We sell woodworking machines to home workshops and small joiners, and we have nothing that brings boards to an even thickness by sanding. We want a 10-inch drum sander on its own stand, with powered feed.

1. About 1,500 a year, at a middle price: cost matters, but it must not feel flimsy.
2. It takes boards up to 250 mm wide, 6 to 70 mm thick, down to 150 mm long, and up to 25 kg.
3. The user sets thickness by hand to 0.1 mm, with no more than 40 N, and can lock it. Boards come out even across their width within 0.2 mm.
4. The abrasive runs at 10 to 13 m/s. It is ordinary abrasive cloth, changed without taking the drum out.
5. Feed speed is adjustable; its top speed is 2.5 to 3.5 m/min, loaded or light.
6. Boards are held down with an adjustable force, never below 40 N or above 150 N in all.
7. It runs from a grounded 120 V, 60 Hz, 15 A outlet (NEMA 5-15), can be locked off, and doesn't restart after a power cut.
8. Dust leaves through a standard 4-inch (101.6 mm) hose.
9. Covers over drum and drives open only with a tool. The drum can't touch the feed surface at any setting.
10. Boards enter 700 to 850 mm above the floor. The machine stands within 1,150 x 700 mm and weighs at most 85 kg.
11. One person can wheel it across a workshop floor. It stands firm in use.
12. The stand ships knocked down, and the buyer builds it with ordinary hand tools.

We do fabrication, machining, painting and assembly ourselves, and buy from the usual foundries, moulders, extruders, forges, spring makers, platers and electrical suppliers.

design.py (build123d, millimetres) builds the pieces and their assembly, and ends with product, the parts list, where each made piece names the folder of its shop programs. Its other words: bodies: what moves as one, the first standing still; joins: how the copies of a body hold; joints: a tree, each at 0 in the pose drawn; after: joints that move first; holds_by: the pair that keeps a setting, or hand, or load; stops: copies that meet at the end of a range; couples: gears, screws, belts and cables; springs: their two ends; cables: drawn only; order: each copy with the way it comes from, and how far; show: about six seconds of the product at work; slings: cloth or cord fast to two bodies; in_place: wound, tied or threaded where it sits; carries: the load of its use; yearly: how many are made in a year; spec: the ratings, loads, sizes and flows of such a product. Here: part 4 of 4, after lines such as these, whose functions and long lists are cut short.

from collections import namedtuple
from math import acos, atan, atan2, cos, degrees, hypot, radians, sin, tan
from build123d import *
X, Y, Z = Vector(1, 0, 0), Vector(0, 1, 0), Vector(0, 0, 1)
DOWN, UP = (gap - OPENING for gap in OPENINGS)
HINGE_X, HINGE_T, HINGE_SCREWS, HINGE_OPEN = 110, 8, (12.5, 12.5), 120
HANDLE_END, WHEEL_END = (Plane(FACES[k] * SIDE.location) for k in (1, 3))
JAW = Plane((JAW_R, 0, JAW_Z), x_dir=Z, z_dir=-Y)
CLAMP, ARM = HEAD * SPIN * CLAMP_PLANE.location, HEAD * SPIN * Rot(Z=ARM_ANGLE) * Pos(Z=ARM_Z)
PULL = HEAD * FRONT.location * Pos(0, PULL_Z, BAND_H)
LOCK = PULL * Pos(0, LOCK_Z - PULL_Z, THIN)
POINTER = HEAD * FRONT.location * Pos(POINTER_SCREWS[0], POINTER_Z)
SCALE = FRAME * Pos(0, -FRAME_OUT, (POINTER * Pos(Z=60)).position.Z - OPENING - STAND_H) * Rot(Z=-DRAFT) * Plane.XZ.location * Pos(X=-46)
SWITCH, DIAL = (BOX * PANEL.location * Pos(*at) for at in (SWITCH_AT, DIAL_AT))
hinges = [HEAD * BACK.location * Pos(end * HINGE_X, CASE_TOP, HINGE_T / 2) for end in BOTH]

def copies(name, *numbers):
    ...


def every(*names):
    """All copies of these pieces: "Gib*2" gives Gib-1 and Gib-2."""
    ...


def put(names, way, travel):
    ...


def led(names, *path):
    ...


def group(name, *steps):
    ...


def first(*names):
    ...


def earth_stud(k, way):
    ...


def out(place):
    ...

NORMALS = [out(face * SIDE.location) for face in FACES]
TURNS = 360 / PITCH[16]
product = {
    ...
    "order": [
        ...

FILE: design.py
        *[step for k, way in ((1, -Y), (2, Y)) for step in (
            group(f"handle {k}", {"put": [f"Handle-{k}"]}, put([f"Handle bracket-{k}"], HANDLE_END.y_dir, 30), put([f"Grip-{k}"], NORMALS[1], 110)),
            put(f"@handle {k}", NORMALS[1], 40), put([f"Pivot screw-{k}"], way, 45), put([f"Pivot nut-{k}"], -way, 15))],
        # Base and height setting
        group("base", first("Frame"), put(["Rail-1"], -Y, 20), put("Conveyor support", -X, 40), put(["Rail-2"], Y, 20),
              *[put(copies(name, *numbers), way, 30) for numbers, way in (((1, 2, 3, 4), -Y), ((5, 6, 7, 8), Y)) for name in ("Rail washer", "Rail bolt")],
              put("Height scale", out(SCALE), 10)),
        put("@base", Z, 30), put("Holding bolt*4", Z, 40), put("Holding washer*4", -Z, 25), put("Holding nut*4", -Z, 25),
        group("leadscrew", first("Leadscrew"), put(every("Thrust ring", "Thrust race"), -Z, 185)), put("@leadscrew", Z, 180),
        put("Leadscrew washer", -Z, 165), *[put([copy], -Z, 165) for copy in every("End play nut*2", "Top stop nut*2")],
        put("Cap", Z, 60), put("Wheel pointer", Z, 60), put("Cap bolt*4", Z, 25), put("Handwheel key", X, 10),
        group("handwheel", first("Handwheel"), put("Crank insert", Z, 15), put(every("Crank pin", "Crank grip"), Z, 15)), put("@handwheel", Z, 40),
        put("Handwheel washer", Z, 20), put("Dome nut", Z, 20),
        group("mount", first("Motor mount"), put("Dowel*2", -X, 15)), led(["@mount"], -Z * 74, X * 130),
        put("Gib liner*2", -X, 80), put("Gib*2", -X, 80), put("Gib screw*6", -X, 30), put("Liner screw*6", -X, 25), put("Liner nut*6", -X, 15),
        group("stop", first("Stop screw"), put("Stop nut", Z, 45)), put("@stop", -Z, 45),
        # Conveyor
        group("rest", first("Box bracket"), put(copies("Cover nut", 1, 2), Y, 8), put(copies("Cover nut", 3, 4), -Y, 8), put(["Conveyor bush-3"], -X, 10),
              put(every("Rectifier", "Terminal block"), X, 5), put(every("Rectifier screw", "Terminal screw*2"), -X, 25), put(every("Rectifier nut", "Terminal nut*2"), X, 10),
              put("Fuse holder", Z, 5), put(copies("Terminal screw", 3, 4), -Z, 25), put(copies("Terminal nut", 3, 4), Z, 8)),
        group("cover", first("Switch box"), put("Standoff*4", X, 10), put("Speed board", -X, 5), put("Board screw*4", -X, 10), put("Gland*3", X, 12), put("Gland nut*3", -X, 12), *earth_stud(2, -X),
              put(every("Switch", "Paddle"), -out(SWITCH), 32), put("Switch cover", out(SWITCH), 32), put("Switch screw*2", out(SWITCH), 15),
              put("Dial plate", out(DIAL), 5), put(every("Potentiometer", "Potentiometer shaft"), -out(DIAL), 20), put("Potentiometer nut", out(DIAL), 20), put("Dial", out(DIAL), 20),
              put(every("Feed motor", "Feed shaft"), X, 50), put("Feed motor bolt*3", -X, 15), put(["Feed coupling hub-2"], -X, 25), put(["Feed set screw-2"], Z, 12)),
        group("infeed bracket", first("Infeed bracket"), put(["Conveyor bush-4"], X, 10)),

        *[group(f"take-up {k}", {"put": [f"Take-up bracket-{k}"]}, put([f"Conveyor bush-{k}"], -way, 10), put([f"Take-up nut-{k}"], -Y, 8)) for k, way in ((1, X), (2, -X))],
        group("conveyor", first("Table"), put("Table rib", -Z, 25), put("@infeed bracket", -X, 15), put("Infeed bolt*2", -X, 20), put("Infeed nut*2", X, 15), put("Infeed roller", X, 15),
              put("@take-up 2", -X, 15), put("Outfeed roller", X, 15), put("@take-up 1", X, 15),
              *[step for k, way in ((1, X), (2, -X)) for step in (
                  put(copies("Spacer", 2 * k - 1, 2 * k), way, 30), put([f"Take-up slide-{k}"], way, 30), put(copies("Slide screw", 2 * k - 1, 2 * k), way, 30),
                  put(copies("Slide nut", 2 * k - 1, 2 * k), -way, 15), put([f"Take-up spring-{k}"], way, 20), put([f"Take-up screw-{k}"], Y, 95))],
              {"put": ["Belt-1"], "in_place": "threaded"},  # the endless belt slides on from the side while the take-ups are slack
              put("@rest", X, 50), put("Box screw*2", X, 17), led(copies("Box nut", 1, 2), -X * 12),
              put("Transformer", X, 90), put("Floor screw*2", -Z, 15), put("Floor nut*2", Z, 12), *earth_stud(1, Z),
              put(["Feed coupling hub-1"], X, 20), put(["Feed set screw-1"], Z, 12), put("Feed coupling damper", X, 12),
              put("@cover", X, 100), put(copies("Cover bolt", 1, 2), -Y, 15), put(copies("Cover bolt", 3, 4), Y, 15)),
        put("Table shim*4", Z, 10), put("@conveyor", Z, 30), put("Table washer*4", Z, 10), put("Table screw*4", Z, 25),
        # Head
        group("motor", first("Drum motor", "Motor shaft"), put(["Coupling key-2"], Z, 10), put(["Drum coupling hub-2"], -X, 30), put(["Drum set screw-2"], Z, 20)),
        put("@motor", X, 100), put("Motor bolt*4", -X, 30),
        group("tension arm", first("Tension arm"), put("Tension jaw", out(ARM * JAW.location), 5), put("Jaw screw", out(ARM * JAW.location), 12), put("Jaw nut", -out(ARM * JAW.location), 8)),
        group("drum", first("Drum"), put("Drum shaft", X, 330), put("Strip clamp", -X, 30), put("Clamp screw", out(CLAMP), 20), put("Clamp nut", -out(CLAMP), 10),
              put("@tension arm", X, 135), put("Retaining ring", X, 85), put("Tension spring", X, 95), put("Shoulder screw", X, 30),
              {"put": ["Abrasive strip-1"], "in_place": "wound"}),
        *[group(f"roller {k}", {"put": [f"Pressure roller-{k}"]}, *[put([f"Roller bush-{2 * k - n}"], way * (1 - 2 * n), 10) for n in (1, 0)]) for k, way in ((1, X), (2, -X))],
        *[group(f"yoke {k}", {"put": [f"Yoke-{k}"]}, put(f"@roller {k}", -Z, 25), put([f"Roller rod-{k}"], X, 340),
                *[put(copies(name, 2 * k - 1, 2 * k), way, travel) for name, way, travel in (("Rod clip", -Z, 15), ("Pressure spring", Y, 20), ("Pressure nut", Y, 20), ("Pressure screw", Z, 55))])
          for k in (1, 2)],
        group("hood", first("Hood"), put("Locking plate", out(PULL), 5), put("Hood handle", out(PULL), 5), put("Handle screw*2", out(PULL), 50),
              put("Handle washer*2", -out(PULL), 18), put("Handle nut*2", -out(PULL), 18),
              put(every("Hood leaf*2", "Housing leaf*2"), out(hinges[0]), 5), put("Hinge screw*4", out(hinges[0]), 25), put("Hinge washer*4", -out(hinges[0]), 12), put("Hinge nut*4", -out(hinges[0]), 12),
              put("Elbow", Z, 40), put("Elbow screw", -Y, 25), put("Elbow nut", Y, 15)),
        group("head", first("Drum housing"), led(["@drum"], X * 22, -Z * 135),
              led(["Retainer-1"], X * 44, Z * 120), put(["Retainer-2"], -X, 25),
              *[put([f"Bearing inner ring-{k}", f"Bearing outer ring-{k}"], way, 90) for k, way in ((1, X), (2, -X))],
              led(["Retainer-3"], X * 36, Z * 120), put(["Retainer-4"], -X, 25),
              *[put(copies(name, 2 * k - 1, 2 * k), way * sign, travel) for k, way in ((1, X), (2, -X)) for name, sign, travel in (("Retainer bolt", 1, 30), ("Retainer nut", -1, 14))],
              put(["Coupling key-1"], Z, 20), put(["Drum coupling hub-1"], X, 70), put(["Drum set screw-1"], Z, 20), put("Drum coupling damper", X, 50),
              *[put(f"@yoke {k}", -Z, 70) for k in (1, 2)], put("Yoke screw*4", -Z, 50),
              put(["Coupling guard-2"], -Z, 70), put(copies("Guard screw", 3, 4), -Z, 15), put(["Coupling guard-1"], Z, 70), put(copies("Guard screw", 1, 2), Z, 15),
              put("Stud", -X, 15), put("Stud nut", -X, 40), put("Backing nut", -X, 35), put("Backing washer", -X, 30),
              put("Pointer", out(POINTER), 20), put("Pointer screw*2", out(POINTER), 12)),
        put("@head", -X, 150),

        *[led(copies(name, *numbers), -X * back, way * 40, -X * 80) for numbers, way in (((1, 3), Z), ((2, 4), -Z)) for name, back in (("Housing washer", 10), ("Housing bolt", 28))],
        put("@hood", Z, 40), put("Leaf screw*4", out(hinges[0]), 25), put("Hood screw", out(LOCK), 15),
        put("Support plate", -X, 30), put("Plate bolt*2", -X, 25), put("Knob washer", -X, 25),
        group("knob", first("Lock knob"), put("Knob insert", X, 15)), put("@knob", -X, 25), put("Plug", Z, 30),
    ],
    "show": [
        {"move": {"lock knob": 180}, "seconds": 0.5}, {"move": {"handwheel": -40 * TURNS}, "seconds": 1.8}, {"move": {"lock knob": 0, "switch": 45}, "seconds": 0.5},
        {"move": {"drum": 2160, "feed": 540, "dial": 150}, "seconds": 2, "steady": True}, {"move": {"switch": 0, "hood screw": 20 * 360}, "seconds": 0.4}, {"move": {"hood": HINGE_OPEN}, "seconds": 1},
    ],
    "carries": [{"on": ["Table-1"], "newtons": 300}],
    "spec": {"volts": 120, "watts": 1260, "grams": 75000, "work": [{"drive": "handwheel", "by": "hand", "out": "head", "travel": UP - DOWN, "newtons": 300}]},
}
